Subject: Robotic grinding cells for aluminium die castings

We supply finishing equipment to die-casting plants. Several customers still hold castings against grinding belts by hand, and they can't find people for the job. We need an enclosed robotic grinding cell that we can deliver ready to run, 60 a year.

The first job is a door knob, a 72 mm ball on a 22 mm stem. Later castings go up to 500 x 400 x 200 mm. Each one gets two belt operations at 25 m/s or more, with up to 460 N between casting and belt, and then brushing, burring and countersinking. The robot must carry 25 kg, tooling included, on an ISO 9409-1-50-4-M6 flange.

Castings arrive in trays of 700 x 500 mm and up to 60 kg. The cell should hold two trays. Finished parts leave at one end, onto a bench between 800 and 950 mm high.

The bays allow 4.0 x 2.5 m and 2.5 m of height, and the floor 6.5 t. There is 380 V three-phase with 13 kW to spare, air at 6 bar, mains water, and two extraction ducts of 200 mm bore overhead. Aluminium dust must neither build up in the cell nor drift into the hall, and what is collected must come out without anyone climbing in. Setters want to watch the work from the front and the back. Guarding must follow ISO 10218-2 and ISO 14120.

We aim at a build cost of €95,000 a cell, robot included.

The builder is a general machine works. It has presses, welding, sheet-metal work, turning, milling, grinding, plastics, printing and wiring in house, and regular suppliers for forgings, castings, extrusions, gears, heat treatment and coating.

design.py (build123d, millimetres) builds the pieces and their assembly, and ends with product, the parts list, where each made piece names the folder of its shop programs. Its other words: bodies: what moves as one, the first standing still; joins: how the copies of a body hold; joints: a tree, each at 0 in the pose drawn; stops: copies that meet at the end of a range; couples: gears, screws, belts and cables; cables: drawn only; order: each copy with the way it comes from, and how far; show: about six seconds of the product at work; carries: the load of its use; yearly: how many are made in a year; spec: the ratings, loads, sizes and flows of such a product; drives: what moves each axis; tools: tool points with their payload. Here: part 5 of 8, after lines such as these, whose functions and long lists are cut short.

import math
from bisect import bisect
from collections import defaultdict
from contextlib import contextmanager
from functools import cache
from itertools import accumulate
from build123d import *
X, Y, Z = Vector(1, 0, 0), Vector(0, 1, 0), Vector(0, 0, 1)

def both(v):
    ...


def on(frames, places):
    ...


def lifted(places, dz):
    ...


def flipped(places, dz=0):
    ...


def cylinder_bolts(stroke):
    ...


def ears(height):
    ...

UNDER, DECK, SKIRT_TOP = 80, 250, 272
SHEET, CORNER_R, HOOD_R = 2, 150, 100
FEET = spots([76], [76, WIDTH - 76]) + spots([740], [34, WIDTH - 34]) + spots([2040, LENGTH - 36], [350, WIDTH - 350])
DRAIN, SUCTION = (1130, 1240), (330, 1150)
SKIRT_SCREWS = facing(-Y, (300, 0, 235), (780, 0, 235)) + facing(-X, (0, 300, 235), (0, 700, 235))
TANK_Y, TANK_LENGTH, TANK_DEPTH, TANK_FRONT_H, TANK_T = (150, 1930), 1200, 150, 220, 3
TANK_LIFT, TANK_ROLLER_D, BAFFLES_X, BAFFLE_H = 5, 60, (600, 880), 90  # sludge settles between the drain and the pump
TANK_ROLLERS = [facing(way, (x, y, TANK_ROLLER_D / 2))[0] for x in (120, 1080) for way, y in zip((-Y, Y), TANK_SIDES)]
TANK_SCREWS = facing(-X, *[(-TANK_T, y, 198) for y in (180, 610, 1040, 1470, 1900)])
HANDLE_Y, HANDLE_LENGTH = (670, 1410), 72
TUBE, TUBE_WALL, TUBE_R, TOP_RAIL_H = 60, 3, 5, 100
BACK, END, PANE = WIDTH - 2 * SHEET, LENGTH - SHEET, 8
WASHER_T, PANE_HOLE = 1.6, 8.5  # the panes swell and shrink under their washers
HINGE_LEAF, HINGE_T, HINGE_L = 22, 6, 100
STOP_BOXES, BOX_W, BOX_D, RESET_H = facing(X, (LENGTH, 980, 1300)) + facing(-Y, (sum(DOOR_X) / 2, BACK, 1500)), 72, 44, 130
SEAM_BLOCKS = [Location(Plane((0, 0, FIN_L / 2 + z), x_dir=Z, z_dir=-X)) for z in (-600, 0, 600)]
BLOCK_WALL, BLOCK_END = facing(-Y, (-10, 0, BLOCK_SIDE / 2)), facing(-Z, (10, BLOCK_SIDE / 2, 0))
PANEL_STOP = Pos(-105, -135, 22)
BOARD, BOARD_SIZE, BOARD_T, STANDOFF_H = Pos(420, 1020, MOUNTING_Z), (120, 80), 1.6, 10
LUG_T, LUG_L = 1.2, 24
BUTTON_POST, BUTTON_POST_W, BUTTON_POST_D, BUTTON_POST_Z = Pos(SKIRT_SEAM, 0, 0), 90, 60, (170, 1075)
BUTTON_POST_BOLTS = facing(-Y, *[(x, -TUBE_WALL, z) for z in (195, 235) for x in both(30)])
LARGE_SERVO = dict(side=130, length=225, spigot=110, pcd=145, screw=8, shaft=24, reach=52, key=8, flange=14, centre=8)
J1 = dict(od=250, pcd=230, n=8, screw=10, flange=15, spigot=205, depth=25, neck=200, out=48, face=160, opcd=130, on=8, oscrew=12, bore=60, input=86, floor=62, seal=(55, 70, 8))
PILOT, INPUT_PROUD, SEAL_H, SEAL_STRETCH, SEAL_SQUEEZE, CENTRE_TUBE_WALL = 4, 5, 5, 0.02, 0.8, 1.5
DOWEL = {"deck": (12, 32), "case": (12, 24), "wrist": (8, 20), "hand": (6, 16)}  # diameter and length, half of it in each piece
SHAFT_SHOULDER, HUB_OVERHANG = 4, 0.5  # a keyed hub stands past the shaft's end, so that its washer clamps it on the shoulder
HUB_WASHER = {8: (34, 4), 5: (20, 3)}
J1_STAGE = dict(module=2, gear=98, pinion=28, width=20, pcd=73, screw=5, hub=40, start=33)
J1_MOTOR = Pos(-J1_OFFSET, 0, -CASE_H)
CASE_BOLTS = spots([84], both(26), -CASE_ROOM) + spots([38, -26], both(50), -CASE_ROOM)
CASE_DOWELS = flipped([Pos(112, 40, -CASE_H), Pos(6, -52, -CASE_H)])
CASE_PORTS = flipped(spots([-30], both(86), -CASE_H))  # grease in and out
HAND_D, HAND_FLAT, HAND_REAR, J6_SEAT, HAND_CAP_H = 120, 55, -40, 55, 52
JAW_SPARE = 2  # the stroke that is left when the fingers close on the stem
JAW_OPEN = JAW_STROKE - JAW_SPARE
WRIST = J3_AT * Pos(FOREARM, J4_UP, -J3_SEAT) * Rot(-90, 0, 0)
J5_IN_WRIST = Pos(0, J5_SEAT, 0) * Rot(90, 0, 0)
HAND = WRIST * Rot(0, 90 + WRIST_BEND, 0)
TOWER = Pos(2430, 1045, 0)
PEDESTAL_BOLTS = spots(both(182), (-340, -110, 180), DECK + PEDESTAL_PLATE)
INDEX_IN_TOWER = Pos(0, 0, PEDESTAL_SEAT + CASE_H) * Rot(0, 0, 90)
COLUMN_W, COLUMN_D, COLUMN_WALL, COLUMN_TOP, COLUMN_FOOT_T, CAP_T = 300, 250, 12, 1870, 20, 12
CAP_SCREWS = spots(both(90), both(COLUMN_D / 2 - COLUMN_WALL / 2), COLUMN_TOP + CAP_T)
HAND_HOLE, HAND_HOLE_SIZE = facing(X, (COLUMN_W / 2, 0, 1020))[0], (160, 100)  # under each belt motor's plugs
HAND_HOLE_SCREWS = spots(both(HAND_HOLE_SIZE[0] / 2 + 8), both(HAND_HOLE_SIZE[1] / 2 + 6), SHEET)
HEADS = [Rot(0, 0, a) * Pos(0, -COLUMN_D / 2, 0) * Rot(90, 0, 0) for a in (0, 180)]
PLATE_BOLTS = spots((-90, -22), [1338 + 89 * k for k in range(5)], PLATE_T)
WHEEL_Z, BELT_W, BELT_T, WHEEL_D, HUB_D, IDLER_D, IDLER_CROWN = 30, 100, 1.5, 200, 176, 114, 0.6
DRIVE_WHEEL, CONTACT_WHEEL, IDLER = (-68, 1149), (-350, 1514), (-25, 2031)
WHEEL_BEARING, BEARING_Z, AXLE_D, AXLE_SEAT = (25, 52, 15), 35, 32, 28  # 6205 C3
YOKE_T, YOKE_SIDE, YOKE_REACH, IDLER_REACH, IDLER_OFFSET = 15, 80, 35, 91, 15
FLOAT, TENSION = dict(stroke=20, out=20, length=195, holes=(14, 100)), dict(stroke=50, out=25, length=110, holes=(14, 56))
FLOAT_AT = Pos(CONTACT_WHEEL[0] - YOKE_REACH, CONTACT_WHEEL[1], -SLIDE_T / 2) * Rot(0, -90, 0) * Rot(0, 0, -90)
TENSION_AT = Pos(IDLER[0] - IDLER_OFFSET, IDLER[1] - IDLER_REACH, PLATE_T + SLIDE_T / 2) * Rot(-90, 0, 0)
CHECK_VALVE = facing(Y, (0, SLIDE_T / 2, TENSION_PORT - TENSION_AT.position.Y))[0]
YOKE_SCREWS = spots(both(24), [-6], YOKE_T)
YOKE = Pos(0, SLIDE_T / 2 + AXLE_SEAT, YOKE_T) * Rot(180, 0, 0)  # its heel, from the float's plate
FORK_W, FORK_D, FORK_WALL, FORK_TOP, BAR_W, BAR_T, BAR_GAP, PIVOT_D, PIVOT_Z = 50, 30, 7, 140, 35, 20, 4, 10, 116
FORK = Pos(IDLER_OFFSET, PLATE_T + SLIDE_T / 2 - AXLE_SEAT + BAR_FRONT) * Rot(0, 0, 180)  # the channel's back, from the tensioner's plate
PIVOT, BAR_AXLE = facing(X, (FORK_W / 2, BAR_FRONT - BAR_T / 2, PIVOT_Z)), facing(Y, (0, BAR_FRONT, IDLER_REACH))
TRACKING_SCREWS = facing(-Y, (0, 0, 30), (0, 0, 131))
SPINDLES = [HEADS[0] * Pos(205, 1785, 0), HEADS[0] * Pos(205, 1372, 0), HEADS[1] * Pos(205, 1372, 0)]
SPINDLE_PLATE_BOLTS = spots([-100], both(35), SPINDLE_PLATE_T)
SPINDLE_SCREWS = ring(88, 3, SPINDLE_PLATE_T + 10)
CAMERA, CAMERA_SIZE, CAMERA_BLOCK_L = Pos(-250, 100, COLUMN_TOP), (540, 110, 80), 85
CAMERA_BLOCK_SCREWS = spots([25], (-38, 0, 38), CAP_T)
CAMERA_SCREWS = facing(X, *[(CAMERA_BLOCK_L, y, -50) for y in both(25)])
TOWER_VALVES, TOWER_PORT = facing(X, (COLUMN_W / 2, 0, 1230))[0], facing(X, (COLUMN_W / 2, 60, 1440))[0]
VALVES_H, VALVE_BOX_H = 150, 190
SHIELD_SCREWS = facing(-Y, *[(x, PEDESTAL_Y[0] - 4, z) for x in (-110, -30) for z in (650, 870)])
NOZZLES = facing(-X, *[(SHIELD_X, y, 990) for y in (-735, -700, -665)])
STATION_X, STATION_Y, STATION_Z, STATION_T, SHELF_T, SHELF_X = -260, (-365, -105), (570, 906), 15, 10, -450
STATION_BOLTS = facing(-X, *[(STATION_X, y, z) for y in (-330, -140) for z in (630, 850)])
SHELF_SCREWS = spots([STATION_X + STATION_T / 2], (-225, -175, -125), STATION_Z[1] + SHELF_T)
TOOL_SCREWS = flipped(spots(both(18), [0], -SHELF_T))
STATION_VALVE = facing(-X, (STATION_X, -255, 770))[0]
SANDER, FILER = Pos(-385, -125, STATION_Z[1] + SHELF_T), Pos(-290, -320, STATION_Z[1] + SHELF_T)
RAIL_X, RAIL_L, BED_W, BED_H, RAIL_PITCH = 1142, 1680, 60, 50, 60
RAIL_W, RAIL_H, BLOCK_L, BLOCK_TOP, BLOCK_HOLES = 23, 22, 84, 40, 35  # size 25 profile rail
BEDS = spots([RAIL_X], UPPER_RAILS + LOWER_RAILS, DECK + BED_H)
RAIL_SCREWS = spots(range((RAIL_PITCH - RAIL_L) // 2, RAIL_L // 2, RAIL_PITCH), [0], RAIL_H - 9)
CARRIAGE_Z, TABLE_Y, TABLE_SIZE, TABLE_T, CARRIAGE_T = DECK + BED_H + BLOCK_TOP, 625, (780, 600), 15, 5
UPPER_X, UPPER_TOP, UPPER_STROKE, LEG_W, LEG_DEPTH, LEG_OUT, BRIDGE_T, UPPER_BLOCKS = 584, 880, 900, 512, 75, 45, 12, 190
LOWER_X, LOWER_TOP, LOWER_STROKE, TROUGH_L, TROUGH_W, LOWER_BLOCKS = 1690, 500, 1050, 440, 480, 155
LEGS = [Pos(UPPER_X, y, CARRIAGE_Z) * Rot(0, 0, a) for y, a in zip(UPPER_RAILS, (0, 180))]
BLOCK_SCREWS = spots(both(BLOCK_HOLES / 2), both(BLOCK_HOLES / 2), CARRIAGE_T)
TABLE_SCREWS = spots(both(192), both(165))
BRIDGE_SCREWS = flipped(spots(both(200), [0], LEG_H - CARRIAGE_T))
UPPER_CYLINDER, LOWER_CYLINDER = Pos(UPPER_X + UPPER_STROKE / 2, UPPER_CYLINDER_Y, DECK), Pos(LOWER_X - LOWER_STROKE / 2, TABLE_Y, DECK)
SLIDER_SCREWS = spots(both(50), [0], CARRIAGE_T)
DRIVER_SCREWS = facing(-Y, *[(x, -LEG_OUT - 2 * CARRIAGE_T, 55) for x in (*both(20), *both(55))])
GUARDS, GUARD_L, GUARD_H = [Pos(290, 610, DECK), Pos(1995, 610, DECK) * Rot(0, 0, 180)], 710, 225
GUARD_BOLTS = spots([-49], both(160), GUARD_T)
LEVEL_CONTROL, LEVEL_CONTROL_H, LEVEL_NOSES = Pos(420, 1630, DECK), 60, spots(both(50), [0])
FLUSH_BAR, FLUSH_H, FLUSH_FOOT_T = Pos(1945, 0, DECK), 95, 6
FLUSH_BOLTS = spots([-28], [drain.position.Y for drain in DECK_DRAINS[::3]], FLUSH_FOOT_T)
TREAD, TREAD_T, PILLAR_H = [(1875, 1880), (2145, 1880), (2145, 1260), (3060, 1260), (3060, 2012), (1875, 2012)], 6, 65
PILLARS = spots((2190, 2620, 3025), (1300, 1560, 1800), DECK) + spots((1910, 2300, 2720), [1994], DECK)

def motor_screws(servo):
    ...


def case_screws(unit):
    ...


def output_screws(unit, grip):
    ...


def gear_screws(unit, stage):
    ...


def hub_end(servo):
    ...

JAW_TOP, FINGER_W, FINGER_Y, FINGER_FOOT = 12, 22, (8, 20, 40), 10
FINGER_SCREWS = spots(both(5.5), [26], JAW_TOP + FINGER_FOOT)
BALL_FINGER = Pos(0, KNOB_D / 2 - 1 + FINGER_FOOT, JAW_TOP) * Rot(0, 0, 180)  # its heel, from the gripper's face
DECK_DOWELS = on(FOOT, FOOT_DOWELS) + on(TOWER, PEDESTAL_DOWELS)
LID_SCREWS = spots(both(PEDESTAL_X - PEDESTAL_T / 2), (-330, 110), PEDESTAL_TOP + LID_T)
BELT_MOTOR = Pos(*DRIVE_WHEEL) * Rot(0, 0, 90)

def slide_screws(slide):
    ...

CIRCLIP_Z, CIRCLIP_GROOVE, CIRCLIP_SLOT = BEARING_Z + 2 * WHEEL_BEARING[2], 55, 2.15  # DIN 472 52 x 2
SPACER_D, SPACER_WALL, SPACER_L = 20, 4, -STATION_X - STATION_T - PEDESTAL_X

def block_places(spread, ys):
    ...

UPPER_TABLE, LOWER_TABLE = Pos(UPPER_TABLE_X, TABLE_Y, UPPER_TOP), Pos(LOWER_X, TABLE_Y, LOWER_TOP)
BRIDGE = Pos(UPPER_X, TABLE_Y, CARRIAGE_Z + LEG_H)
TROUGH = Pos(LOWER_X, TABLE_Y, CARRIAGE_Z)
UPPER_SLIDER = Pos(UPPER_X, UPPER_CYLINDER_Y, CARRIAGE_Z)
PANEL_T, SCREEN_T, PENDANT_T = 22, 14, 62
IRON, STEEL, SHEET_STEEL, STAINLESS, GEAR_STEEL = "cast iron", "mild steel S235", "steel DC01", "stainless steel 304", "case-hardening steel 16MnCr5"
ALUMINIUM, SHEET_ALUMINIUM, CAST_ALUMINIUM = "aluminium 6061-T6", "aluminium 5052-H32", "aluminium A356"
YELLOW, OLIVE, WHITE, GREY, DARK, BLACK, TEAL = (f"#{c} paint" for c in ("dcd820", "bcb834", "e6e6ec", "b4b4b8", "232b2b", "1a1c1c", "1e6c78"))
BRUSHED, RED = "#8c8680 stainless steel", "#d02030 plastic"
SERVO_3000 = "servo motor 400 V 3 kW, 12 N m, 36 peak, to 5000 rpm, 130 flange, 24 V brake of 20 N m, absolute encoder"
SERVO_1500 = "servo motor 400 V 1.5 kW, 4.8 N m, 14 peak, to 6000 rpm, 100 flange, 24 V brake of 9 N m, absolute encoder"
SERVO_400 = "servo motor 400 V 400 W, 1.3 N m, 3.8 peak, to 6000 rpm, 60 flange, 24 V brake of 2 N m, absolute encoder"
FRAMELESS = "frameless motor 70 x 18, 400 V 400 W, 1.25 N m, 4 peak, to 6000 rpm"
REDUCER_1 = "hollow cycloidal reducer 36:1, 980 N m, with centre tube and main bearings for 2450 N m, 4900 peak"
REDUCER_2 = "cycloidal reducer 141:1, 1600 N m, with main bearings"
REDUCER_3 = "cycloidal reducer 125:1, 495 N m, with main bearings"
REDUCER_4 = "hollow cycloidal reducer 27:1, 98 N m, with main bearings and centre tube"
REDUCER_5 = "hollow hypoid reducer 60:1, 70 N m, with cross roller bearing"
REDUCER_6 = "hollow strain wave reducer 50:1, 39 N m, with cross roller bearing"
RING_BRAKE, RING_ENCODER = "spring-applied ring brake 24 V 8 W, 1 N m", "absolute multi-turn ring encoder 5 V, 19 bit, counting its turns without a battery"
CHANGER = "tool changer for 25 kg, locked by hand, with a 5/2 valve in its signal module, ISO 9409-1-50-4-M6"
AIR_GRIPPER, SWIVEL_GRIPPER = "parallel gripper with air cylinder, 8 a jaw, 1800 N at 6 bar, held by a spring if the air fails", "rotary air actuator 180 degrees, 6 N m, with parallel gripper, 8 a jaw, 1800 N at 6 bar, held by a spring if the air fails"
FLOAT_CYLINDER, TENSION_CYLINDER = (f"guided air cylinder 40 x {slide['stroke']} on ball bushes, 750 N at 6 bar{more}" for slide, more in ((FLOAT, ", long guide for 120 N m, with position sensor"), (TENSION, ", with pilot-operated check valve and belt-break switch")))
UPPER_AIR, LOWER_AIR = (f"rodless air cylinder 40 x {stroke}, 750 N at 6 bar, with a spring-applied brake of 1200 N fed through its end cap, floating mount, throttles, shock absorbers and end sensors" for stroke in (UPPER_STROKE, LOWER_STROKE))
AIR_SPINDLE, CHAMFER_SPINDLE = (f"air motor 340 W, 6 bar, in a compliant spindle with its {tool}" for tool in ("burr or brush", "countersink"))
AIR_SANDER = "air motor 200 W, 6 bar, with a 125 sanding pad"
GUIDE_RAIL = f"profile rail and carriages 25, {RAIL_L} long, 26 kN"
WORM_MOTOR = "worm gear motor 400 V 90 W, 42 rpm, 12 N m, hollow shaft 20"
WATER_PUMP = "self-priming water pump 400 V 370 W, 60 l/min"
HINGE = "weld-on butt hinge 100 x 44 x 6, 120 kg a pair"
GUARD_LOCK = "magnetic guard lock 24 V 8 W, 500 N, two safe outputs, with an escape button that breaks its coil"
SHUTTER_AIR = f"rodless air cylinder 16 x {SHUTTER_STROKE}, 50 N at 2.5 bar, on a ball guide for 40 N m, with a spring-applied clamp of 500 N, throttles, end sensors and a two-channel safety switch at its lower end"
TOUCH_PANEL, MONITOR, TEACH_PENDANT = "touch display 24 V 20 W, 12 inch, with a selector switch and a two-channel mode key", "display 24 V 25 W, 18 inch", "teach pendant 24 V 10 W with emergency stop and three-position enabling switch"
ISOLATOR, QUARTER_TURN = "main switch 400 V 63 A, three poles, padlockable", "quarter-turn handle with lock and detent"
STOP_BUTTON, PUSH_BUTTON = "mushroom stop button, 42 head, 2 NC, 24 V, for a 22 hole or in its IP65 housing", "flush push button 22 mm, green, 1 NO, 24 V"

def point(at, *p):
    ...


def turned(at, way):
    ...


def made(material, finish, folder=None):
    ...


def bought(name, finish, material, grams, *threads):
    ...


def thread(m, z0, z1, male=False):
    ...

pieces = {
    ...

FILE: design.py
    "Back sill": made(STEEL, DARK),
    "End sill": made(STEEL, DARK),
    "Post": made(STEEL, GREY),
    "Corner post": made(STEEL, DARK),
    "Latch post": made(STEEL, GREY),
    "Back rail": made(STEEL, GREY),
    "Front rail": made(STEEL, DARK),
    "Left rail": made(STEEL, DARK),
    "Roof rail": made(STEEL, GREY),
    "Hood rail": made(STEEL, DARK),
    "End rail": made(STEEL, DARK),
    "Top rail": made(STEEL, GREY),
    "Hinge post": made(STEEL, GREY),
    "Lock post": made(STEEL, GREY),
    "Post foot": made(STEEL, GREY),
    "Gate stop": made(STEEL, GREY),
    "Back wall": made(SHEET_STEEL, GREY),
    "End wall": made(SHEET_STEEL, DARK),
    "Hatch": made(SHEET_STEEL, DARK),
    "Hatch rib": made(ALUMINIUM, "aluminium"),
    "Shutter": made(SHEET_ALUMINIUM, "aluminium"),
    "Shutter guide": made(SHEET_STEEL, DARK),
    "Head guard": made(SHEET_STEEL, WHITE),
    "Head cheek": made(SHEET_STEEL, WHITE),
    "Fan cover": made(SHEET_STEEL, DARK),
    "Hood": made(SHEET_STEEL, DARK),
    "Roof": made("PC", "clear"),
    "Corner roof": made("PC", "clear"),
    "Middle roof": made("PC", "clear"),
    "End roof": made("PC", "clear"),
    "Front pane": made("PC", "clear"),
    "Post pane": made("PC", "clear"),
    "End pane": made("PC", "clear"),
    "Seam fin": made("PC", "clear"),
    "Loading door": made("PET", "clear"),
    "Door hoop": made(STEEL, GREY),
    "Door stile": made(STEEL, GREY),
    "Pane block": made(ALUMINIUM, "aluminium"),
    "Roof pad": made(STEEL, BLACK),
    "Collar": made(STEEL, DARK),
    "Collar flange": made(STEEL, DARK),
    "Door": made(SHEET_STEEL, GREY),
    "Strike plate": made(STEEL, GREY),
    "Window": made("PC", "clear"),
    "Lattice": made(STEEL, GREY),
    "Door rail": made(STEEL, GREY),
    "Cabinet": made(SHEET_STEEL, WHITE),
    "Cabinet rim": made(STEEL, WHITE),
    "Cabinet door": made(SHEET_STEEL, WHITE),
    "Recess": made(SHEET_STEEL, WHITE),
    "Pendant hook": made(STAINLESS, BRUSHED),
    "Mounting plate": made(STEEL, WHITE),
    "Driver board": made("FR4", "green"),
    "Side cover": made(SHEET_STEEL, WHITE),
    "Button post": made("aluminium 6063-T6", WHITE),
    "Post cover": made(SHEET_STEEL, WHITE),
    "Button post cap": bought("ribbed tube plug 90 x 60", "#e6e6ec plastic", "HDPE", 40),
    "Foot": made(IRON, BLACK),
    "Gear case": made(IRON, BLACK),
    "Shoulder": made(IRON, YELLOW),
    "Shoulder cover": made("PA12", YELLOW),
    "Lower arm": made(IRON, YELLOW),
    "Shoulder hub cap": made(SHEET_ALUMINIUM, YELLOW),
    "Elbow hub cap": made(SHEET_ALUMINIUM, YELLOW),
    "Elbow": made(CAST_ALUMINIUM, YELLOW),
    "Elbow cover": made("PA12", YELLOW),
    "Gear cover": made(SHEET_ALUMINIUM, BLACK),
    "Motor box": made("PA12", YELLOW),
    "Forearm": made(CAST_ALUMINIUM, YELLOW),
    "Wrist arm": made(CAST_ALUMINIUM, YELLOW),
    "Wrist cover": made(SHEET_ALUMINIUM, YELLOW),
    "Hand housing": made(ALUMINIUM, BLACK),
    "J6 liner": made("phenolic laminate", "#7a4a28 plastic"),
    "Hand cap": made("PA12", BLACK),
    "Index gear": made(GEAR_STEEL, "steel"),
    "Index pinion": made(GEAR_STEEL, "steel"),
    "J4 gear": made(GEAR_STEEL, "steel"),
    "J4 pinion": made(GEAR_STEEL, "steel"),
    "J6 shaft": made("steel C45", "steel"),
    "J6 tube": made(STAINLESS, "stainless steel"),
    "Hub washer": made(STEEL, "zinc steel"),
    "Small hub washer": made(STEEL, "zinc steel"),
    "Tool flange": made("steel C45", "blackened steel"),
    "Gripper bracket": made(STEEL, "#8c8c3c paint"),
    "Jaw guard": made("PA12", BLACK),
    "Finger": made("steel C45", "blackened steel"),
    "Ball finger": made(STEEL, "zinc steel"),
    "Door knob": bought("die-cast door knob, the work", "aluminium", "aluminium", 560) | {"prop": True},
    "Pedestal foot": made(STEEL, DARK),
    "Pedestal left": made(STEEL, DARK),
    "Pedestal right": made(STEEL, DARK),
    "Pedestal front": made(STEEL, DARK),
    "Pedestal back": made(STEEL, DARK),
    "Pedestal seat": made(STEEL, DARK),
    "Pedestal lid": made(STEEL, DARK),
    "Column foot": made(STEEL, OLIVE),
    "Column face": made(STEEL, OLIVE),
    "Column side": made(STEEL, OLIVE),
    "Column cover": made(SHEET_STEEL, OLIVE),
    "Column cap": made(STEEL, OLIVE),
    "Camera block": made(ALUMINIUM, "aluminium"),
    "Wheel plate": made(ALUMINIUM, "aluminium"),
    "Yoke": made(STEEL, "zinc steel"),
    "Fork foot": made(STEEL, "zinc steel"),
    "Tracking fork": made(STEEL, "zinc steel"),
    "Tracking bar": made(STEEL, "zinc steel"),
    "Axle": made("steel C45", "blackened steel"),
    "Contact wheel": made(ALUMINIUM, "aluminium"),
    "Idler": made(ALUMINIUM, "aluminium"),
    "Drive wheel": made(ALUMINIUM, "aluminium"),
    "Spindle plate": made(ALUMINIUM, "aluminium"),
    "Station plate": made(STEEL, GREY),
    "Station spacer": made(STEEL, DARK),
    "Station shelf": made(STEEL, GREY),
    "Station gusset": made(STEEL, GREY),
    "Shield": made(STEEL, DARK),
    "Rail bed": made(STEEL, BLACK),
    "Carriage leg": made(STEEL, WHITE),
    "Bridge": made(STEEL, WHITE),
    "Table top": made(STEEL, "#a8a898 paint"),
    "Trough": made(STEEL, DARK),
    "Table driver": made(STEEL, "zinc steel"),
    "End guard": made(STEEL, DARK),
    "Conveyor beam": made("aluminium 6063-T6", "aluminium"),
    "End plate": made(ALUMINIUM, "aluminium"),
    "Jack block": made(ALUMINIUM, "aluminium"),
    "Roller tube": made(STEEL, "zinc steel"),
    "Roller stub": made(STEEL, "zinc steel"),
    "Drive stub": made(STEEL, "zinc steel"),
    "Conveyor bed": made(STAINLESS, "stainless steel"),
    "Guide": made(STAINLESS, BRUSHED),
    "Trestle leg": made(STEEL, WHITE),
    "Trestle rung": made(STEEL, WHITE),
    "Top pad": made(STEEL, WHITE),
    "Brace pad": made(STEEL, WHITE),
    "Brace": made(STEEL, WHITE),
    "Leg gusset": made(STEEL, WHITE),
    "Foot pad": made(STEEL, WHITE),
    "Regrip foot": made(STEEL, GREY),
    "Regrip post": made(STEEL, GREY),
    "Regrip cap": made(STEEL, GREY),
    "Regrip gusset": made(STEEL, GREY),
    "Pump stand": made(STEEL, GREY),
    "Curtain": made(STAINLESS, DARK),
    "Curtain floor": made(STAINLESS, DARK),
    "Curtain top": made(STAINLESS, DARK),
    "Feed nipple": made(STAINLESS, DARK),
    "Outfall nipple": made(STAINLESS, DARK),
    "Sump wall": made(STAINLESS, DARK),
    "Weir": made(STAINLESS, DARK),
    "Weir cover": made(STAINLESS, DARK),
    "Weir pool": made(STAINLESS, DARK),
    "Mist baffle": made(STAINLESS, DARK),
    "Duct": made(SHEET_STEEL, DARK),
    "Tread plate": made(SHEET_ALUMINIUM, DARK),
    "Large servo stator": bought(SERVO_3000, BLACK, "aluminium", 6900),
    "Large servo rotor": bought(SERVO_3000, "steel", "steel", 3400),
    "Large servo brake": bought(SERVO_3000, BLACK, "steel", 1700),
    "Large servo encoder": bought(SERVO_3000, BLACK, "aluminium", 350),
    "Elbow servo stator": bought(SERVO_1500, BLACK, "aluminium", 3100),
    "Elbow servo rotor": bought(SERVO_1500, "steel", "steel", 1500),
    "Elbow servo brake": bought(SERVO_1500, BLACK, "steel", 800),
    "Elbow servo encoder": bought(SERVO_1500, "#b02020 plastic", "PC", 150),
    "Small servo stator": bought(SERVO_400, BLACK, "aluminium", 900),
    "Small servo rotor": bought(SERVO_400, "steel", "steel", 450),
    "Small servo brake": bought(SERVO_400, BLACK, "steel", 250),
    "Small servo encoder": bought(SERVO_400, "#b02020 plastic", "PC", 60),
    "Index reducer case": bought(REDUCER_1, "blackened steel", "steel", 9000),
    "Index reducer output": bought(REDUCER_1, "steel", "steel", 8800),
    "Index reducer input": bought(REDUCER_1, "steel", "steel", 1700),
    "J2 reducer case": bought(REDUCER_2, "blackened steel", "steel", 8400),
    "J2 reducer output": bought(REDUCER_2, "steel", "steel", 12200),
    "J2 reducer input": bought(REDUCER_2, "steel", "steel", 800),
    "J3 reducer case": bought(REDUCER_3, "blackened steel", "steel", 3000),
    "J3 reducer output": bought(REDUCER_3, "steel", "steel", 3900),
    "J3 reducer input": bought(REDUCER_3, "steel", "steel", 330),
    "J4 reducer case": bought(REDUCER_4, "blackened steel", "steel", 1900),
    "J4 reducer output": bought(REDUCER_4, "steel", "steel", 2100),
    "J4 reducer input": bought(REDUCER_4, "steel", "steel", 600),
    "J5 reducer case": bought(REDUCER_5, "aluminium", "aluminium", 1000),
    "J5 reducer output": bought(REDUCER_5, "steel", "steel", 1500),
    "J5 reducer input": bought(REDUCER_5, "steel", "steel", 120),
    "J6 reducer case": bought(REDUCER_6, "blackened steel", "steel", 700),
    "J6 reducer output": bought(REDUCER_6, "steel", "steel", 1150),
    "J6 reducer input": bought(REDUCER_6, "steel", "steel", 180),
    "Index seal": bought("axial lip seal 200 x 244 x 5", "black rubber", "rubber NBR", 75),
    "J2 seal": bought("axial lip seal 190 x 232 x 5", "black rubber", "rubber NBR", 65),
    "J3 seal": bought("axial lip seal 132 x 164 x 5", "black rubber", "rubber NBR", 35),
    "J4 seal": bought("axial lip seal 110 x 140 x 5", "black rubber", "rubber NBR", 28),
    "J6 seal": bought("axial lip seal 88 x 109 x 5", "black rubber", "rubber NBR", 16),
    "Index tube seal": bought("radial lip seal 55 x 70 x 8, nitrile", "black rubber", "rubber NBR", 20),
    "J4 tube seal": bought("radial lip seal 28 x 40 x 7, nitrile", "black rubber", "rubber NBR", 10),
    "J6 stator": bought(FRAMELESS, "copper", "steel", 300),
    "J6 rotor": bought(FRAMELESS, "nickel", "steel", 100),
    "J6 bearing inner": {"bought": "BEARING 6804"},
    "J6 bearing outer": {"bought": "BEARING 6804"},
    "J6 brake": bought(RING_BRAKE, "blackened steel", "steel", 220),
    "J6 brake disc": bought(RING_BRAKE, "steel", "steel", 50),
    "J6 encoder": bought(RING_ENCODER, "green plastic", "PC", 20),
    "J6 encoder ring": bought(RING_ENCODER, "steel", "steel", 20),
    "Changer master": bought(CHANGER, BLACK, "aluminium", 700),
    "Changer plate": bought(CHANGER, "#e08a1e paint", "aluminium", 900),
    "Changer module": bought(CHANGER, BLACK, "PA6", 450),
    "Gripper body": bought(AIR_GRIPPER, BLACK, "aluminium", 1100),
    "Gripper jaw": bought(AIR_GRIPPER, "steel", "steel", 140),
    "Foot socket": bought("heavy-duty modular connector size 24 B with hood: 12 poles of 40 A, 12 of 16 A, 50 for signals, air and earth", "#606468 paint", "aluminium", 750),
    "Conduit clamp": bought("conduit holder 26", "black plastic", "PA6", 35),
    "Conduit grip": bought("strain relief grommet 40 for conduit 26", "black rubber", "rubber NBR", 18),
    "Junction": bought("terminal box with a connector for conduit 26", "black plastic", "PA6", 70),
    "Levelling foot": bought("levelling castor with an M20 stem, plate 110 x 100, 1500 kg", "zinc steel", "steel", 1600, thread(20, UNDER + 38, UNDER, True)),
    "Tank roller": bought("weld-on side roller 60 x 20, PA6 on stainless, 100 kg", "#8c8680 plastic", STAINLESS, 190),
    "Strainer": bought("basket strainer 56 x 240 with a rim, 0.3 mesh", "stainless steel", STAINLESS, 260),
    "Fixed leaf": bought(HINGE, GREY, "steel", 130),
    "Door leaf": bought(HINGE, GREY, "steel", 100),
    "Loading lock": bought(GUARD_LOCK, "#c8c8cc plastic", "PA6", 380),
    "Bow handle": bought("bow handle 120, tapped M6", "aluminium", "aluminium", 100),
    "Door gasket": bought("self-adhesive hollow door seal 12 x 26, as a frame", "black rubber", "rubber EPDM", 1100),
    "Interlock": bought(GUARD_LOCK, "black plastic", "PA6", 300),
    "Escape button": bought(GUARD_LOCK, RED, "PC", 12),
    "Door bolt": bought("magnetic door stop 80 N", "black plastic", "PA6", 260),
    "Door pull": bought("flush pull 40 x 110", "black plastic", "PA6", 70),
    "Lamp": bought("LED machine lamp 24 V 24 W, IP67", "#c8c8cc plastic", "PC", 1400),
    "Hydrogen detector": bought("hydrogen detector 24 V 3 W with beacon", "#d83c48 paint", "aluminium", 1500),
    "Scanner": bought("safety sensor bar 24 V 8 W, time of flight, two safe outputs", "#d8d8dc paint", "aluminium", 1100),
    "Sounder": bought("sounder 24 V 2 W with beacon", "#8c8c50 plastic", "ABS", 250),
    "Hatch switch": bought("inductive safety switch 24 V, two safe outputs, 8 mm range", "black plastic", "PA6", 280),
    "Hatch knob": bought("mushroom knob 32, tapped M6", "black plastic", "PA6", 18),
    "Shutter cylinder": bought(SHUTTER_AIR, "aluminium", "aluminium", 1300),
    "Shutter slider": bought(SHUTTER_AIR, "aluminium", "aluminium", 250),

    "Stop box": bought(STOP_BUTTON, "#e8d820 plastic", "PC", 160),
    "Reset box": bought("control station 24 V: lit reset button, and a lock-out key switch with 2 NC whose key comes out when off", "#707478 plastic", "PC", 320),
    "Radar": bought("safety radar sensor 24 V 5 W, 5 m, 100 x 40 degrees, two safe outputs, IP67", "black plastic", "PA6", 350),
    "Touch panel": bought(TOUCH_PANEL, "#6a6c6a plastic", "ABS", 2600, thread(22, PANEL_T, PANEL_T - 18) | {"from": point(PANEL_STOP), "to": point(PANEL_STOP, 0, 0, -18)}),
    "Touch glass": bought(TOUCH_PANEL, "#b8bcd0 plastic", "glass", 390),
    "Screen": bought(MONITOR, "#38383c plastic", "ABS", 2200),
    "Screen glass": bought(MONITOR, "#262a3c plastic", "glass", 700),
    "Pendant": bought(TEACH_PENDANT, "#4c4e50 plastic", "ABS", 1050),
    "Pendant reel": bought("spring cable reel with ratchet and slip rings, 8 m of 8 mm lead", "black plastic", "PA6", 1900),
    "Pendant glass": bought(TEACH_PENDANT, "#a8acc4 plastic", "glass", 80),
    "Pendant keypad": bought(TEACH_PENDANT, "#5c70b8 plastic", "PC", 60),
    "Pendant stop": bought(TEACH_PENDANT, RED, "PC", 15),
    "Filter fan": bought("filter fan 24 V 6 W, 60 m3/h, blowing in", "#1c2022 plastic", "ABS", 450),
    "Outlet filter": bought("outlet grille 155 with filter mat", "#1c2022 plastic", "ABS", 180),
    "Main switch": bought(ISOLATOR, "#e8d820 plastic", "PA6", 330),
    "Main switch handle": bought(ISOLATOR, RED, "PA6", 25),
    "Cabinet lock": bought(QUARTER_TURN, "black plastic", "zinc", 200),
    "Lock handle": bought(QUARTER_TURN, "black plastic", "zinc", 110),
    "Lock tongue": bought("lock tongue 45 for an 8 square", "zinc steel", "steel", 30),
    "Stop button": bought(STOP_BUTTON, "#e8d820 plastic", "PC", 60, thread(22, 0, -16, True)),
    "Stop button head": bought(STOP_BUTTON, RED, "PC", 20),
    "Push button": bought(PUSH_BUTTON, "chrome", "zinc", 50, thread(22, 0, -16, True)),
    "Push button head": bought(PUSH_BUTTON, "#58c038 plastic", "PC", 5),
    "Button nut": bought("ring nut M22 x 1.5", "black plastic", "PA6", 3, thread(22, -TUBE_WALL, -TUBE_WALL - 6)),
    "Breakers": bought("circuit breakers 400 V: 40 A, 10 A and 6 A, with residual current relay", "#d0d0d0 plastic", "PA6", 2400),
    "Branch breakers": bought("circuit breakers 400 V: 25 A, three of 10 A, and 6 A", "#d0d0d0 plastic", "PA6", 1900),
    "Fuse block": bought("electronic fuse block 24 V, sixteen ways of 2 to 10 A", "#707478 plastic", "PA6", 600),
    "Contactor": bought("safety contactor 400 V 40 A, coil 24 V, with mirror contact", "#707478 plastic", "PA6", 1000),
    "Safety relay": bought("programmable safety relay 24 V, 28 two-channel inputs, 4 monitored resets, 12 safe outputs with timers", "#e8d820 plastic", "PA6", 800),
    "Power supply": bought("power supply 400 V to 24 V 40 A", "aluminium", "aluminium", 2600),
    "PLC": bought("PLC 24 V, 48 inputs and 32 outputs", "#50585c plastic", "ABS", 1200),
    "Robot controller": bought("robot controller 24 V 120 W, with two-channel monitoring of zones and speed", "#dcd820 plastic", "ABS", 6000),
    "Servo amplifier": bought("six-axis servo amplifier 400 V, 40 A peak an axis, with its own 24 V input for logic and brake outputs", "aluminium", "aluminium", 16000),
    "Servo drive": bought("servo drive 400 V 3 kW, 24 A peak, with 24 V logic input, field bus, braking resistor, safe stop input and standstill output", "#303438 plastic", "ABS", 2800),
    "Inverter": bought("inverter 400 V 0.75 kW, with 24 V logic input, safe torque off and field bus", "#303438 plastic", "ABS", 1200),
    "Vision computer": bought("fanless computer 24 V 60 W", "aluminium", "aluminium", 2200),
    "Valve island": bought("valve island 24 V with a separate safe supply for its coils: three 5/3 valves with shut centre, two 5/2, six 3/2, one regulator, three plain outlets, 7 bar", "aluminium", "aluminium", 1900),
    "Air service unit": bought("air service unit 7 bar: hand valve, filter, regulator and monitored safe dump valve 24 V with soft start", "aluminium", "aluminium", 1700),
    "Earth bar": bought("earth terminal bar, 24 ways", "brass", "brass", 600),
    "Standoff": {"bought": f"STANDOFF M3x{STANDOFF_H}"},
    "Air nozzle": bought("blow-off nozzle M10, for 6 mm tube", "white plastic", "acetal (POM)", 8, thread(10, 0, -7, True)),
    "Sensor bush": bought("cable grommet 13 for a 2 wall", "black rubber", "rubber NBR", 1),
    "Post bush": bought("cable grommet 13 for a 5 wall", "black rubber", "rubber NBR", 1),
    "Wall bush": bought("cable grommet 40 for a 2 wall", "black rubber", "rubber NBR", 6),
    "Pendant bush": bought("snap-in fairlead 20 for an 8 cable and a 2 wall", "black plastic", "PA6", 2),
    "Wide grommet": bought("split cable entry seal 300 x 80 for a 2 wall, IP54", "black rubber", "rubber NBR", 150),
    "Narrow grommet": bought("split cable entry seal 140 x 80 for a 2 wall, IP54", "black rubber", "rubber NBR", 70),
    "Side grommet": bought("split cable entry seal 140 x 80 for small leads and a 2 wall, IP54", "black rubber", "rubber NBR", 70),
    "Weld stud": bought("weld stud M6 x 12, ISO 13918 PT, steel 4.8, copper plated", "copper", STEEL, 2.3, thread(6, 2, 12, True)),
    "Lug": bought("crimp ring terminal M6, 4-6 mm2", "nickel", "copper", 3),
    "Rivet nut M4": bought("blind rivet nut M4, countersunk head, sheet 1.5-3.5, steel", "zinc steel", "steel", 1.2, thread(4, -6.6, -11)),
    "Rivet nut M6": bought("blind rivet nut M6, countersunk head, sheet 1.5-3.5, steel", "zinc steel", "steel", 3.3, thread(6, -7.4, -14)),
    "Clinch nut M4": {"bought": "CLINCH M4"},
    "Clinch nut M6": {"bought": "CLINCH M6"},
    "Lock nut M4": {"bought": "ISO10511 M4"},
    "Lock nut M6": {"bought": "ISO7040 M6"},
    "Lock nut M10": {"bought": "ISO7040 M10"},
    "Pane washer": bought("large or penny washer ISO7093 M6, 18 x 1.6, zinc steel", "zinc steel", "steel", 2.8),
    "Shim": bought("shim ring 10 x 20 x 0.7, steel", "steel", "steel", 1.3),
    "Drain elbow": bought("deck drain with a side spigot 40", "#707478 plastic", "PVC", 230),
    "Gland": bought("cable gland M32 x 1.5", "black plastic", "PA6", 30, thread(32, 0, -11, True)),
    "Gland nut": bought("ring nut M32 x 1.5", "black plastic", "PA6", 5, thread(32, -SHEET, -SHEET - 6)),
    "Cabinet buffer": bought("self-adhesive stop buffer 14 x 12", "black plastic", "PA6", 2),
    "Door buffer": bought("self-adhesive stop buffer 14 x 10", "black plastic", "PA6", 2),
    "Sanding disc": bought("self-adhesive sanding disc 125, P120", "#2c2428 plastic", "card", 8),
    "Float cylinder": bought(FLOAT_CYLINDER, "aluminium", "aluminium", 2700),
    "Float rods": bought(FLOAT_CYLINDER, "steel", "steel", 1800),
    "Tension cylinder": bought(TENSION_CYLINDER, "aluminium", "aluminium", 1600),
    "Tension rods": bought(TENSION_CYLINDER, "steel", "steel", 1200),
    "Check valve": bought(TENSION_CYLINDER, "nickel", "brass", 35),
    "Wheel bearing inner": {"bought": "BEARING 6205"},
    "Wheel bearing outer": {"bought": "BEARING 6205"},
    "Circlip": bought("bore circlip DIN 472 52 x 2, groove 55 x 2.15", "blackened spring steel", "spring steel", 9),
    "Axle washer": bought("large or penny washer ISO7093 M10, 30 x 2.5, zinc steel", "zinc steel", "steel", 12),
    "Floor washer": bought("large or penny washer ISO7093 M10, 30 x 2.5, zinc steel", "zinc steel", "steel", 12),
    "Tyre": bought("contact tyre 200 x 176 x 100, 70 Shore A", "black rubber", "rubber NBR", 850),
    "Abrasive belt": bought("abrasive belt 100 wide, aluminium oxide P80", "#3a262c plastic", "fabric", 330),
    "Spindle": bought(AIR_SPINDLE, "#505450 paint", "aluminium", 1700),
    "Brush shaft": bought(AIR_SPINDLE, "steel", "steel", 480),
    "Burr shaft": bought(AIR_SPINDLE, "steel", "steel", 260),
    "Rear spindle": bought(CHAMFER_SPINDLE, "#8c8c3c paint", "aluminium", 1700),
    "Countersink shaft": bought(CHAMFER_SPINDLE, "steel", "steel", 250),
    "Camera": bought("3D stereo camera 24 V 40 W", "#646478 paint", "aluminium", 4200),
    "Tower valves": bought("valve block 24 V, five valves, two proportional regulators and a set one, all relieving, sensor inputs, 7 bar", "aluminium", "aluminium", 1500),
    "Station valves": bought("valve box 24 V, two valves with oiler, 7 bar", WHITE, "aluminium", 1300),
    "Sander": bought(AIR_SANDER, "aluminium", "aluminium", 1100),
    "Sander pad": bought(AIR_SANDER, "#d8d8d0 plastic", "PA6", 450),
    "Filer": bought("compliant air filer, 5 mm stroke, 6 bar", "aluminium", "aluminium", 3100),
    "Profile rail": bought(GUIDE_RAIL, "steel", "steel", 5380),
    "Rail block": bought(GUIDE_RAIL, "steel", "steel", 510),
    "Upper cylinder": bought(UPPER_AIR, "aluminium", "aluminium", 7200),
    "Upper slider": bought(UPPER_AIR, "aluminium", "aluminium", 1200),
    "Lower cylinder": bought(LOWER_AIR, "aluminium", "aluminium", 8100),
    "Lower slider": bought(LOWER_AIR, "aluminium", "aluminium", 1200),
    "Roller bearing inner": {"bought": "BEARING 6004"},
    "Roller bearing outer": {"bought": "BEARING 6004"},
    "Conveyor belt": bought("conveyor belt 336 x 2, two plies", "#2a2a2a rubber", "rubber", 2100),
    "Gearmotor": bought(WORM_MOTOR, "#505458 paint", "aluminium", 3200),
    "Gearmotor sleeve": bought(WORM_MOTOR, "steel", "steel", 500),
    "Cross pin": {"bought": "ISO2338 5x30"},
    "Deck dowel": {"bought": "ISO2338 {}x{}".format(*DOWEL["deck"])},
    "Case dowel": {"bought": "ISO2338 {}x{}".format(*DOWEL["case"])},
    "Wrist dowel": {"bought": "ISO2338 {}x{}".format(*DOWEL["wrist"])},
    "Hand dowel": {"bought": "ISO2338 {}x{}".format(*DOWEL["hand"])},
    "Pivot pin": {"bought": f"ISO2338 {PIVOT_D}x{FORK_W}"},
    "Swivel case": bought(SWIVEL_GRIPPER, "#9c9c98 paint", "aluminium", 2300),
    "Swivel rotor": bought(SWIVEL_GRIPPER, "aluminium", "aluminium", 1000),
    "Swivel jaw": bought(SWIVEL_GRIPPER, "steel", "steel", 140),
    "Pump motor": bought(WATER_PUMP, "#b8c0c0 paint", "aluminium", 6500),
    "Pump head": bought(WATER_PUMP, TEAL, "cast iron", 2400),
    "Pump cowl": bought(WATER_PUMP, TEAL, "steel", 300),
    "Extract fan": bought("axial fan 400 V 120 W, 250 mm, Ex", BLACK, "aluminium", 3600),
    "Flow switch": bought("water flow switch 24 V, 25 hose tails, set to 30 l/min", "#505458 plastic", "PA6", 380),
    "Air switch": bought("air pressure switch 24 V, 20 to 300 Pa, Ex, with an upper and a lower contact", "#505458 plastic", "PC", 160),
    "Level control": bought("ultrasonic level control 24 V 10 W, Ex, three set points, with a solenoid fill valve of 10 l/min that shuts without power", "#505458 plastic", "PA6", 650),
    "Flush bar": bought("spray bar on two feet, four flat jets, 20 l/min", "stainless steel", STAINLESS, 1300),
    "Pillar": bought("hexagon spacer M8 x 65, male and female", "zinc steel", "steel", 125, thread(8, 0, -14, True), thread(8, PILLAR_H, PILLAR_H - 16)),
}
for name_, entry in pieces.items():
    if "folder" in entry:
        entry["folder"] = entry["folder"] or name_.lower().replace(" ", "_")


# ================================================================ putting it together
# Each call places copies, gives them to a body and adds their step to the order. A way is given in the place's own axes.
# Screws on whatever turns or shakes go in with thread locker, and the flanges and plugs of the grease chambers with liquid gasket; neither is listed as a join

places, bodies, benches = defaultdict(list), {"frame": []}, [[]]
joins, joints, stops, couples, drives = [], [], [], [], []
CAP, BUTTON, SUNK, HEX, TAPPING, FLANGED = "ISO4762", "ISO7380", "ISO10642", "ISO4017", "TAPPING", "Flange"
SCREW_NAMES = {CAP: "Cap screw", BUTTON: "Button screw", SUNK: "Countersunk screw", HEX: "Hexagon screw", TAPPING: "Tapping screw", FLANGED: "Flange screw"}


def new(name, at, body):
    places[name].append(at)
    bodies.setdefault(body, []).append(f"{name}-{len(places[name])}")
    return bodies[body][-1]


def step(copies_, at, way, travel):
    if isinstance(way, list):
        benches[-1].append({"put": list(copies_), "path": [turned(at, move) for move in way]})
    else:
        benches[-1].append({"put": list(copies_), "from": turned(at, way.normalized()), "travel": travel})


def fit(name, at=Location(), body="frame", way=Z, travel=300, **joined):
    """One copy; each further keyword is a kind of join, with the copy or copies that it is joined to."""
    copy_ = new(name, at, body)
    step([copy_], at, way, travel)
    for kind, others in joined.items():
        joins.extend([copy_, other, kind] for other in ([others] if isinstance(others, str) else others))
    return copy_


def unit(at, *parts, way=Z, travel=300):
    """The parts of one bought unit, each a name, a body and perhaps its place in the unit."""
    copies_ = [new(name, at * (shift[0] if shift else Location()), body) for name, body, *shift in parts]
    step(copies_, at, way, travel)
    return copies_


def several(name, seats, body="frame", then=(), **joined):
    """Nuts, washers and the like, each along its seat's +z; then is the rest of their way out."""
    ways = defaultdict(list)
    for seat in seats:
        ways[tuple(turned(seat, Z))].append(new(name, seat, body))
    for way, copies_ in ways.items():
        step(copies_, Location(), [Vector(way) * 25, *then] if then else Vector(way), 25)
        joins.extend([copy_, other, kind] for copy_ in copies_ for kind, other in joined.items())


def screws(kind, m, length, seats, body="frame", into=None, grip=0, then=(), singly=False):
    """Screws on their seats; into is the bought copy whose threads start grip below them; then is the rest of their way out."""
    size = f"{m}x{length}" if kind == TAPPING else f"M{m}x{length}"
    name, ways = f"{SCREW_NAMES[kind]} {size}", defaultdict(list)
    pieces[name] = bought(f"flanged socket screw {size}, yellow zinc", "#c8c03c paint", "steel", 75, thread(m, 0, -length, True)) if kind == FLANGED else {"bought": f"{kind} {size}"}
    for seat in seats:
        ways[tuple(turned(seat, Z)), len(ways) * singly].append(new(name, seat, body))
        if into:
            host, number = into.rsplit("-", 1)
            local = places[host][int(number) - 1].inverse() * seat
            hole = thread(m, 0, 0) | {"from": point(local, 0, 0, -grip), "to": point(local, 0, 0, -length - 1)}
            if hole not in pieces[host].setdefault("threads", []):
                pieces[host]["threads"].append(hole)
    for (way, _), copies_ in ways.items():
        step(copies_, Location(), [Vector(way) * (length + 10), *then] if then else Vector(way), length + 10)


@contextmanager
def bench(name, at=Location(), way=Z, travel=300):
    """What is built aside first and goes in as one."""
    benches.append([])
    yield
    steps = benches.pop()
    benches[-1].append({"group": name, "steps": steps})
    step([f"@{name}"], at, way, travel)


def joint(name, base, at, span=None, way=Z, kind="hinge", **more):
    """The joint that moves the body of the same name."""
    joints.append({"name": name, "type": kind, "on": base, "moves": name, "at": point(at), "axis": turned(at, way)} | ({"range": list(span)} if span else {}) | more)


def drive(name, by, rated, peak, speed, brake=False):
    drives.append({"joint": name, "by": list(by), "rated": rated, "peak": peak, "speed": speed, "brake": brake})


def dowels(kind, seats, host, body="frame"):
    """Dowels pressed half way into the host, whose face the seats stand on."""
    for seat in seats:
        fit(f"{kind.capitalize()} dowel", seat * Pos(0, 0, -DOWEL[kind][1] / 2), body, travel=DOWEL[kind][1], press=host)


def clamp_hub(size, at, body, shaft):
    """The washer and screw in a servo's shaft end, which hold a keyed hub on the shoulder."""
    m = size["centre"]
    seat, t = at * Pos(0, 0, hub_end(size)), HUB_WASHER[m][1]
    fit("Hub washer" if size is LARGE_SERVO else "Small hub washer", seat, body)
    screws(BUTTON, m, 20 if size is LARGE_SERVO else 10, [seat * Pos(0, 0, t)], body, shaft, t + HUB_OVERHANG)


def servo(name, size, at, body, rotor, length, turn=0, gear=None, into=None):
    """A servo with its pinion, screwed on from behind; gives its stator, rotor and pinion."""
    parts = [(f"{name} stator", body), (f"{name} rotor", rotor, Rot(0, 0, turn)), (f"{name} brake", body), (f"{name} encoder", body)]
    if gear:
        with bench(f"{rotor} and pinion", at, -Z):
            motor = unit(at, *parts)[:2]
            motor.append(fit(gear, at * Rot(0, 0, turn), rotor))
            clamp_hub(size, at, rotor, motor[1])
    else:
        motor = unit(at, *parts, way=-Z)[:2]
    screws(CAP, size["screw"], length, on(at, motor_screws(size)), body, into, size["flange"])
    return motor


def reducer(name, size, at, case, output, rotor, length, turn=0, stage=None, gear=None):
    """A reducer with its centre gear, screwed into its seat and sealed; gives its case, output, input and gear."""
    parts = [(f"{name} reducer case", case), (f"{name} reducer output", output, Rot(0, 0, turn)), (f"{name} reducer input", rotor)]
    if gear:
        with bench(f"{rotor} and gear", at):
            box = unit(at, *parts)
            box.append(fit(gear, at, rotor, -Z))
            grip = stage["width"] - stage["screw"] - 3
            screws(CAP, stage["screw"], grip + 8 - grip % 2, on(at, gear_screws(size, stage)), rotor, box[2], grip)
    else:
        box = unit(at, *parts)
    screws(CAP, size["screw"], length, on(at, case_screws(size)), case)
    fit(f"{name} seal", at, case, press=box[0])
    return box


def geared(axis, base, at, box, ratio, motor=None, motor_at=None, stage=None):
    """The fast side of an axis: the reducer's input, and the motor's rotor if a spur stage lies between."""
    fast = f"{axis} input" if stage else f"{axis} rotor"
    joint(fast, base, at)
    couples.append({"follows": fast, "drive": axis, "ratio": ratio, "between": [box[2], box[1]], "unit": True})
    if stage:
        joint(f"{axis} rotor", base, motor_at)
        couples.append({"follows": f"{axis} rotor", "drive": fast, "ratio": -stage["gear"] / stage["pinion"], "between": [motor[2], box[3]]})


def index_drive(axis, at, case, output, turn=0):
    """Gear case, servo, spur stage and hollow reducer, as under the arm and under the tower."""
    with bench(f"{axis} gear case", at, travel=500):
        casting = fit("Gear case", at, case)
        fit("Index tube seal", at, case, press=casting)
        dowels("case", on(at, CASE_DOWELS), casting, case)
        screws(BUTTON, 8, 16, on(at, CASE_PORTS), case)
        motor = servo("Large servo", LARGE_SERVO, at * J1_MOTOR, case, f"{axis} rotor", 25, 180 / J1_STAGE["pinion"], "Index pinion")
    screws(CAP, 12, 40, on(at, CASE_BOLTS), case)
    box = reducer("Index", J1, at, case, output, f"{axis} input", 30, turn, J1_STAGE, "Index gear")
    geared(axis, case, at, box, 36, motor, at * J1_MOTOR, J1_STAGE)
    return motor[:2], box[1]


def jaws(name, base, at, parts, work=None):
    """Fingers on a gripper; the arm's shut on the work's stem, the regrip post's on its ball or, empty, on the gripper's own stop."""
    for k, side in enumerate((at, at * Rot(0, 0, 180))):
        jaw, own = f"{name} {k + 1}", [parts[k + 1], parts[0]]
        finger = fit("Finger", side, jaw) if work else fit("Ball finger", side * BALL_FINGER, jaw)
        screws(CAP, 4, 20, on(side, FINGER_SCREWS), jaw, parts[k + 1], FINGER_FOOT)
        shut, pair = (0, [finger, work]) if work else (-JAW_SPARE, own)
        joint(jaw, base, side, (shut, JAW_OPEN), Y, "slide")
        stops.extend([{"joint": jaw, "at": shut, "between": pair}, {"joint": jaw, "at": JAW_OPEN, "between": own}])
        drive(jaw, own[::-1], 900, 900, 60)


def eared(name, at, height, body="frame", length=8):
    copy_ = fit(name, at, body)
    screws(BUTTON if length < 12 else CAP, 4, length, on(at, ears(height)), body)
    return copy_


def clinched(m, seats, grip, host, body="frame"):
    """Clinch nuts behind the sheet that ends so far under those screws."""
    several(f"Clinch nut M{m}", flipped(seats, -grip), body, press=host)


def stud(at, host, body="frame"):
    """A weld stud with a lug and its nut."""
    fit("Weld stud", at, body, travel=25, weld=host)
    several("Lug", [at * Pos(0, 0, 1)], body)
    several("Lock nut M6", [at * Pos(0, 0, 1 + LUG_T)], body)


def through_pane(seats, length, body="frame"):
    """Screws with large washers on a clear sheet; the seats lie on the sheet."""
    several("Pane washer", seats, body)
    screws(BUTTON, 6, length, lifted(seats, WASHER_T), body)


def finned(name, fin_at):
    """A pane with the fin and blocks of a seam."""
    fit("Seam fin", fin_at, way=Y, glue=fit(name))
    for at in on(fin_at, SEAM_BLOCKS):
        fit("Pane block", at, way=Y)
    through_pane(on(on(fin_at, SEAM_BLOCKS), lifted(BLOCK_END, PANE)), 20)


def stop_box(at):
    unit(at, ("Stop box", "frame"), ("Stop button head", "frame", Pos(0, 0, BOX_D - 16)))
    screws(BUTTON, 4, 8, on(at, ears(BOX_W)))


def hinges(name, door, base, seats):
    # Each leaf is welded on before its piece is painted, and the pin goes in when the door is hung; here a hinge goes on whole
    for seat in seats:
        fixed, moving = unit(seat, ("Fixed leaf", "frame"), ("Door leaf", name))
        joins.extend([[fixed, base, "weld"], [moving, door, "weld"]])


def swings(name, door, seat, shut, wide, swing=180, **more):
    joint(name, "frame", seat * Pos(0, 0, HINGE_T), (0, swing), -Y, holds_by="hand", **more)
    stops.extend({"joint": name, "at": end, "between": [door, other]} for end, other in ((0, shut), (swing, wide)))


def hung(name, door, base, seats, shut, wide, **more):
    hinges(name, door, base, seats)
    swings(name, door, seats[0], shut, wide, **more)


# ---------------------------------------------------------------- base, skirt and tank

dowels("deck", DECK_DOWELS, fit("Base"))
for at_ in FEET:
    fit("Levelling foot", at_, way=-Z)
several("Pillar", PILLARS)
POST_SHIMS = flipped(on(BUTTON_POST, BUTTON_POST_BOLTS[:2]), -TUBE_WALL - SHEET)
with bench("skirt", way=-X - Y):
    several("Shim", flipped(TANK_SCREWS, -TANK_T - SHEET) + POST_SHIMS[:1], glue=fit("Skirt"))
screws(BUTTON, 6, 12, SKIRT_SCREWS)
with bench("tank", way=-X, travel=1400):
    tank = fit("Tank")
    fit("Tank end", way=X, weld=tank)
    for x_ in BAFFLES_X:
        fit("Tank baffle", Pos(x_, 0, 0), weld=tank)
    for at_ in TANK_ROLLERS:
        fit("Tank roller", at_, weld=tank)
    front = fit("Tank front", way=-X, weld=tank)
    for y_ in HANDLE_Y:
        fit("Tank handle", Pos(-TANK_T, y_, 40) * Rot(0, 180, 0), way=X, weld=front)
several("Pane washer", TANK_SCREWS)
screws(BUTTON, 6, 20, lifted(TANK_SCREWS, WASHER_T))  # tightened once the base is level
fit("Strainer", Pos(*SUCTION, DECK), rests="Base-1")
eared("Level control", LEVEL_CONTROL, LEVEL_CONTROL_H, length=10)

# ---------------------------------------------------------------- tables

blocks = {}
for bed, table, x_, spread in zip(BEDS, ["upper table"] * 2 + ["lower table"] * 2, [UPPER_X] * 2 + [LOWER_X] * 2, [UPPER_BLOCKS] * 2 + [LOWER_BLOCKS] * 2):
    fit("Rail bed", bed)
    shifts = block_places(spread, [0])
    found = unit(bed, ("Profile rail", "frame"), *[("Rail block", table, Pos(x_ - RAIL_X) * s) for s in shifts])
    covered = [s for s in RAIL_SCREWS if any(abs(RAIL_X + s.position.X - x_ - d) < BLOCK_L / 2 + 8 for d in both(spread))]
    screws(CAP, 6, 75, on(bed, [s for s in RAIL_SCREWS if s not in covered]))
    screws(CAP, 6, 75, on(bed, covered))
    benches[-1][-1]["aside"] = {copy_: [math.copysign(120, RAIL_X - x_), 0, 0] for copy_ in found[1:]}
    blocks.setdefault(table, []).extend((copy_, bed * Pos(x_ - RAIL_X, 0, BLOCK_TOP) * s) for copy_, s in zip(found[1:], shifts))

sliders = {}
for name_, at_, slider_at, stroke, way_ in (("Upper", UPPER_CYLINDER, UPPER_SLIDER, UPPER_STROKE, X), ("Lower", LOWER_CYLINDER, TROUGH, LOWER_STROKE, -X)):
    table = f"{name_.lower()} table"
    barrel, sliders[table] = unit(at_, (f"{name_} cylinder", "frame"), (f"{name_} slider", table, at_.inverse() * slider_at))
    screws(CAP, 8, 30, on(at_, cylinder_bolts(stroke)))
    joint(table, "frame", slider_at, (0, stroke), way_, "slide")
    stops.extend({"joint": table, "at": end, "between": [sliders[table], barrel]} for end in (0, stroke))
    drive(table, (barrel, sliders[table]), 750, 750, 500, True)

for at_ in GUARDS:
    fit("End guard", at_)
    screws(CAP, 8, 20, on(at_, GUARD_BOLTS))
fit("Flush bar", FLUSH_BAR)
screws(CAP, 8, 20, on(FLUSH_BAR, FLUSH_BOLTS))
fit("Trough", TROUGH, "lower table")
screws(CAP, 8, 20, on(TROUGH, SLIDER_SCREWS), "lower table", sliders["lower table"], CARRIAGE_T)
for at_ in LEGS:
    fit("Carriage leg", at_, "upper table")
for table, seats in blocks.items():
    for block_, at_ in seats:
        inward = Y * math.copysign(100, TABLE_Y - at_.position.Y)
        screws(CAP, 6, 12, on(at_, BLOCK_SCREWS), table, block_, CARRIAGE_T, [inward, Z * 900] if table == "upper table" else [Z * 200])
fit("Table driver", UPPER_SLIDER, "upper table", Y)
screws(CAP, 8, 20, on(UPPER_SLIDER, SLIDER_SCREWS), "upper table", sliders["upper table"], CARRIAGE_T)
screws(BUTTON, 5, 10, on(LEGS[1], DRIVER_SCREWS), "upper table")
fit("Bridge", BRIDGE, "upper table")
for at_ in LEGS:
    screws(CAP, 8, 16, on(at_, BRIDGE_SCREWS), "upper table", then=[Vector(turned(at_, Y * 100)), X * -900])
fit("Table top", LOWER_TABLE, "lower table")
screws(SUNK, 10, 35, on(LOWER_TABLE, TABLE_SCREWS), "lower table")
several("Lock nut M10", flipped(on(LOWER_TABLE, TABLE_SCREWS), -TABLE_T - CARRIAGE_T), "lower table", [X * -620, Z * 900])
fit("Table top", UPPER_TABLE, "upper table")
screws(SUNK, 10, 25, on(UPPER_TABLE, TABLE_SCREWS), "upper table")

# ---------------------------------------------------------------- grinding tower


def yoke(mount, axis, body):
    fit("Yoke", mount * YOKE, body)
    fit("Axle", axis, body)
    screws(CAP, 12, 35, flipped([axis], AXLE_SEAT - YOKE_T), body)


def tracker(mount, axis, body):
    at = mount * FORK
    fork = fit("Tracking fork", at, body, weld=fit("Fork foot", mount, body))
    fit("Tracking bar", at, body, Y)
    fit("Pivot pin", on(at, lifted(PIVOT, -FORK_W))[0], body, travel=2 * FORK_W, press=fork)
    screws(CAP, 8, 16, on(at, lifted(TRACKING_SCREWS, 16 - FORK_WALL - BAR_GAP)), body)
    fit("Axle", axis, body)
    screws(CAP, 12, 40, flipped([axis], AXLE_SEAT - BAR_T), body)


def idle_wheel(name, head, slide_name, slide, at, wheel, centre, base, carrier, *fittings):
    """A guided cylinder on the wheel plate with its carrier, axle and wheel."""
    mount, axis = head * at, head * Pos(*centre)
    cylinder, rods = unit(mount, (f"{slide_name} cylinder", "tower"), (f"{slide_name} rods", base), *fittings, way=-Y)[:2]
    screws(CAP, 6, 70, on(mount, slide_screws(slide)), "tower")
    with bench(f"{base} carrier", mount):
        carrier(mount, axis, base)
    screws(CAP, 8, 25, on(mount, YOKE_SCREWS), base, rods, YOKE_T)
    seat = axis * Pos(0, 0, WHEEL_Z)
    with bench(name, axis):
        hub = rim = fit(wheel, seat, name)
        if wheel != "Idler":
            rim = fit("Tyre", seat, name, glue=hub)
        for k in range(2):
            _, outer = unit(seat * Pos(0, 0, BEARING_Z + k * WHEEL_BEARING[2]), ("Wheel bearing inner", base), ("Wheel bearing outer", name))
            joins.append([outer, hub, "press"])
        fit("Circlip", seat * Pos(0, 0, CIRCLIP_Z), name, snap=hub)
    fit("Axle washer", seat * Pos(0, 0, CIRCLIP_Z), base)
    screws(CAP, 10, 20, [seat * Pos(0, 0, CIRCLIP_Z + 2.5)], base)
    joint(base, "tower", mount, (slide["out"] - slide["stroke"], slide["out"]), -Z, "slide")
    stops.append({"joint": base, "at": slide["out"], "between": [rods, cylinder]})
    drive(base, (cylinder, rods), 750, 750, 100)
    joint(name, base, axis)
    return rim


def belt_head(k, head):
    """The belt runs at up to 29 m/s. At 3.5 bar the tensioner pulls each span with 210 N; the float leaves up to 460 N for the work.
    The supply's pressure holds the check valve open, so the tensioner breathes through its relieving regulator and the 210 N hold over the float's whole stroke.
    Only when the air is dumped does the valve shut and keep the belt on; its button lets the tension off for a belt change."""
    with bench(f"belt head {k}", head, travel=400):
        fit("Wheel plate", head, "tower")
        motor = servo("Large servo", LARGE_SERVO, head * BELT_MOTOR, "tower", f"belt {k}", 30)
        seat = head * BELT_MOTOR * Pos(0, 0, WHEEL_Z)
        with bench(f"drive wheel {k}", head):
            hub = fit("Drive wheel", seat, f"belt {k}")
            tyre = fit("Tyre", seat, f"belt {k}", glue=hub)
        clamp_hub(LARGE_SERVO, head * BELT_MOTOR, f"belt {k}", motor[1])
        rims = {f"contact wheel {k}": idle_wheel(f"contact wheel {k}", head, "Float", FLOAT, FLOAT_AT, "Contact wheel", CONTACT_WHEEL, f"float {k}", yoke),
                f"idler {k}": idle_wheel(f"idler {k}", head, "Tension", TENSION, TENSION_AT, "Idler", IDLER, f"tensioner {k}", tracker, ("Check valve", "tower", CHECK_VALVE))}
    screws(FLANGED, 12, 35, on(head, PLATE_BOLTS), "tower")
    belt = fit("Abrasive belt", head * Pos(0, 0, WHEEL_Z), "tower")
    joint(f"belt {k}", "tower", seat)
    drive(f"belt {k}", motor, 12, 36, 16500, True)
    couples.extend({"follows": name, "drive": f"belt {k}", "between": [rim, tyre], "belt": belt} for name, rim in rims.items())


INDEX = TOWER * INDEX_IN_TOWER

with bench("grinder", travel=800):
    floor = fit("Pedestal foot", TOWER)
    left = fit("Pedestal left", TOWER, weld=floor)
    seat_ = fit("Pedestal seat", TOWER, weld=left)
    right = fit("Pedestal right", TOWER, weld=[floor, seat_])
    fit("Pedestal front", TOWER, way=-Y, weld=[floor, left, right])
    fit("Pedestal back", TOWER, way=Y, weld=[floor, left, right, seat_])
    index_motor, index_output = index_drive("tower", INDEX, "frame", "tower")
    fit("Pedestal lid", TOWER)
    screws(BUTTON, 6, 12, on(TOWER, LID_SCREWS))
    with bench("column"):
        floor = fit("Column foot", TOWER, "tower")
        sides = [fit("Column side", TOWER * Rot(0, 0, a), "tower", weld=floor) for a in (0, 180)]
        for head_ in HEADS:
            fit("Column face", TOWER * head_, "tower", weld=[floor, *sides])
    screws(CAP, 12, 40, on(INDEX, output_screws(J1, COLUMN_FOOT_T - PILOT)), "tower", index_output, COLUMN_FOOT_T - PILOT)
    with bench("column cap"):
        fit("Camera block", TOWER * CAMERA, "tower")
        camera_ = fit("Camera", TOWER * CAMERA, "tower", -X)
        screws(CAP, 8, 100, on(TOWER * CAMERA, CAMERA_SCREWS), "tower", camera_, CAMERA_BLOCK_L)
        fit("Column cap", TOWER, "tower")
        screws(CAP, 8, 25, on(TOWER * CAMERA, CAMERA_BLOCK_SCREWS), "tower")
    screws(CAP, 6, 25, on(TOWER, CAP_SCREWS), "tower")
    for k_, (at_, tool) in enumerate(zip(on(TOWER, SPINDLES), ("Brush", "Burr", "Countersink")), 1):
        fit("Spindle plate", at_, "tower")
        screws(CAP, 10, 25, on(at_, SPINDLE_PLATE_BOLTS), "tower")
        drive(f"spindle {k_}", unit(at_, ("Rear spindle" if tool == "Countersink" else "Spindle", "tower"), (f"{tool} shaft", f"spindle {k_}")), 0.2, 0.3, 90000)
        screws(CAP, 6, 20, on(at_, SPINDLE_SCREWS), "tower")
        joint(f"spindle {k_}", "tower", at_)
    for k_, head_ in enumerate(on(TOWER, HEADS), 1):
        belt_head(k_, head_)
    for at_ in on([TOWER * Rot(0, 0, a) for a in (0, 180)], [HAND_HOLE]):
        fit("Column cover", at_, "tower", travel=60)
        screws(BUTTON, 5, 10, on(at_, HAND_HOLE_SCREWS), "tower")
    eared("Tower valves", TOWER * TOWER_VALVES, VALVES_H, "tower", 12)
    for at_ in on(TOWER, STATION_BOLTS):
        fit("Station spacer", at_ * Pos(0, 0, -STATION_T - SPACER_L))
    with bench("tool station", way=-X, travel=200):
        upright = fit("Station plate", TOWER)
        fit("Station gusset", TOWER, way=-X, weld=upright)
        eared("Station valves", TOWER * STATION_VALVE, VALVE_BOX_H, length=12)
        with bench("tool shelf"):
            fit("Station shelf", TOWER)
            sander_ = unit(TOWER * SANDER, ("Sander", "frame"), ("Sander pad", "sander"))
            fit("Sanding disc", TOWER * SANDER, "sander", glue=sander_[1])
            screws(CAP, 6, 20, on(TOWER * SANDER, TOOL_SCREWS), into=sander_[0], grip=SHELF_T)
            screws(CAP, 6, 20, on(TOWER * FILER, TOOL_SCREWS), into=fit("Filer", TOWER * FILER), grip=SHELF_T)
        screws(CAP, 8, 25, on(TOWER, SHELF_SCREWS))
    screws(CAP, 10, 120, on(TOWER, STATION_BOLTS))
    fit("Shield", TOWER, way=-Y)
    screws(CAP, 8, 16, on(TOWER, SHIELD_SCREWS))
    for at_ in on(TOWER, NOZZLES):
        fit("Air nozzle", at_)
screws(CAP, 16, 45, on(TOWER, PEDESTAL_BOLTS), singly=True)
joint("tower", "frame", INDEX, (-180, 180))
drive("tower", index_motor, 980, 2450, 90, True)
joint("sander", "frame", TOWER * SANDER)
drive("sander", sander_, 0.3, 0.4, 60000)

# ---------------------------------------------------------------- the arm, joint by joint from the base out

J5_AT, J6_AT = WRIST * J5_IN_WRIST, HAND * Pos(0, 0, J6_SEAT)
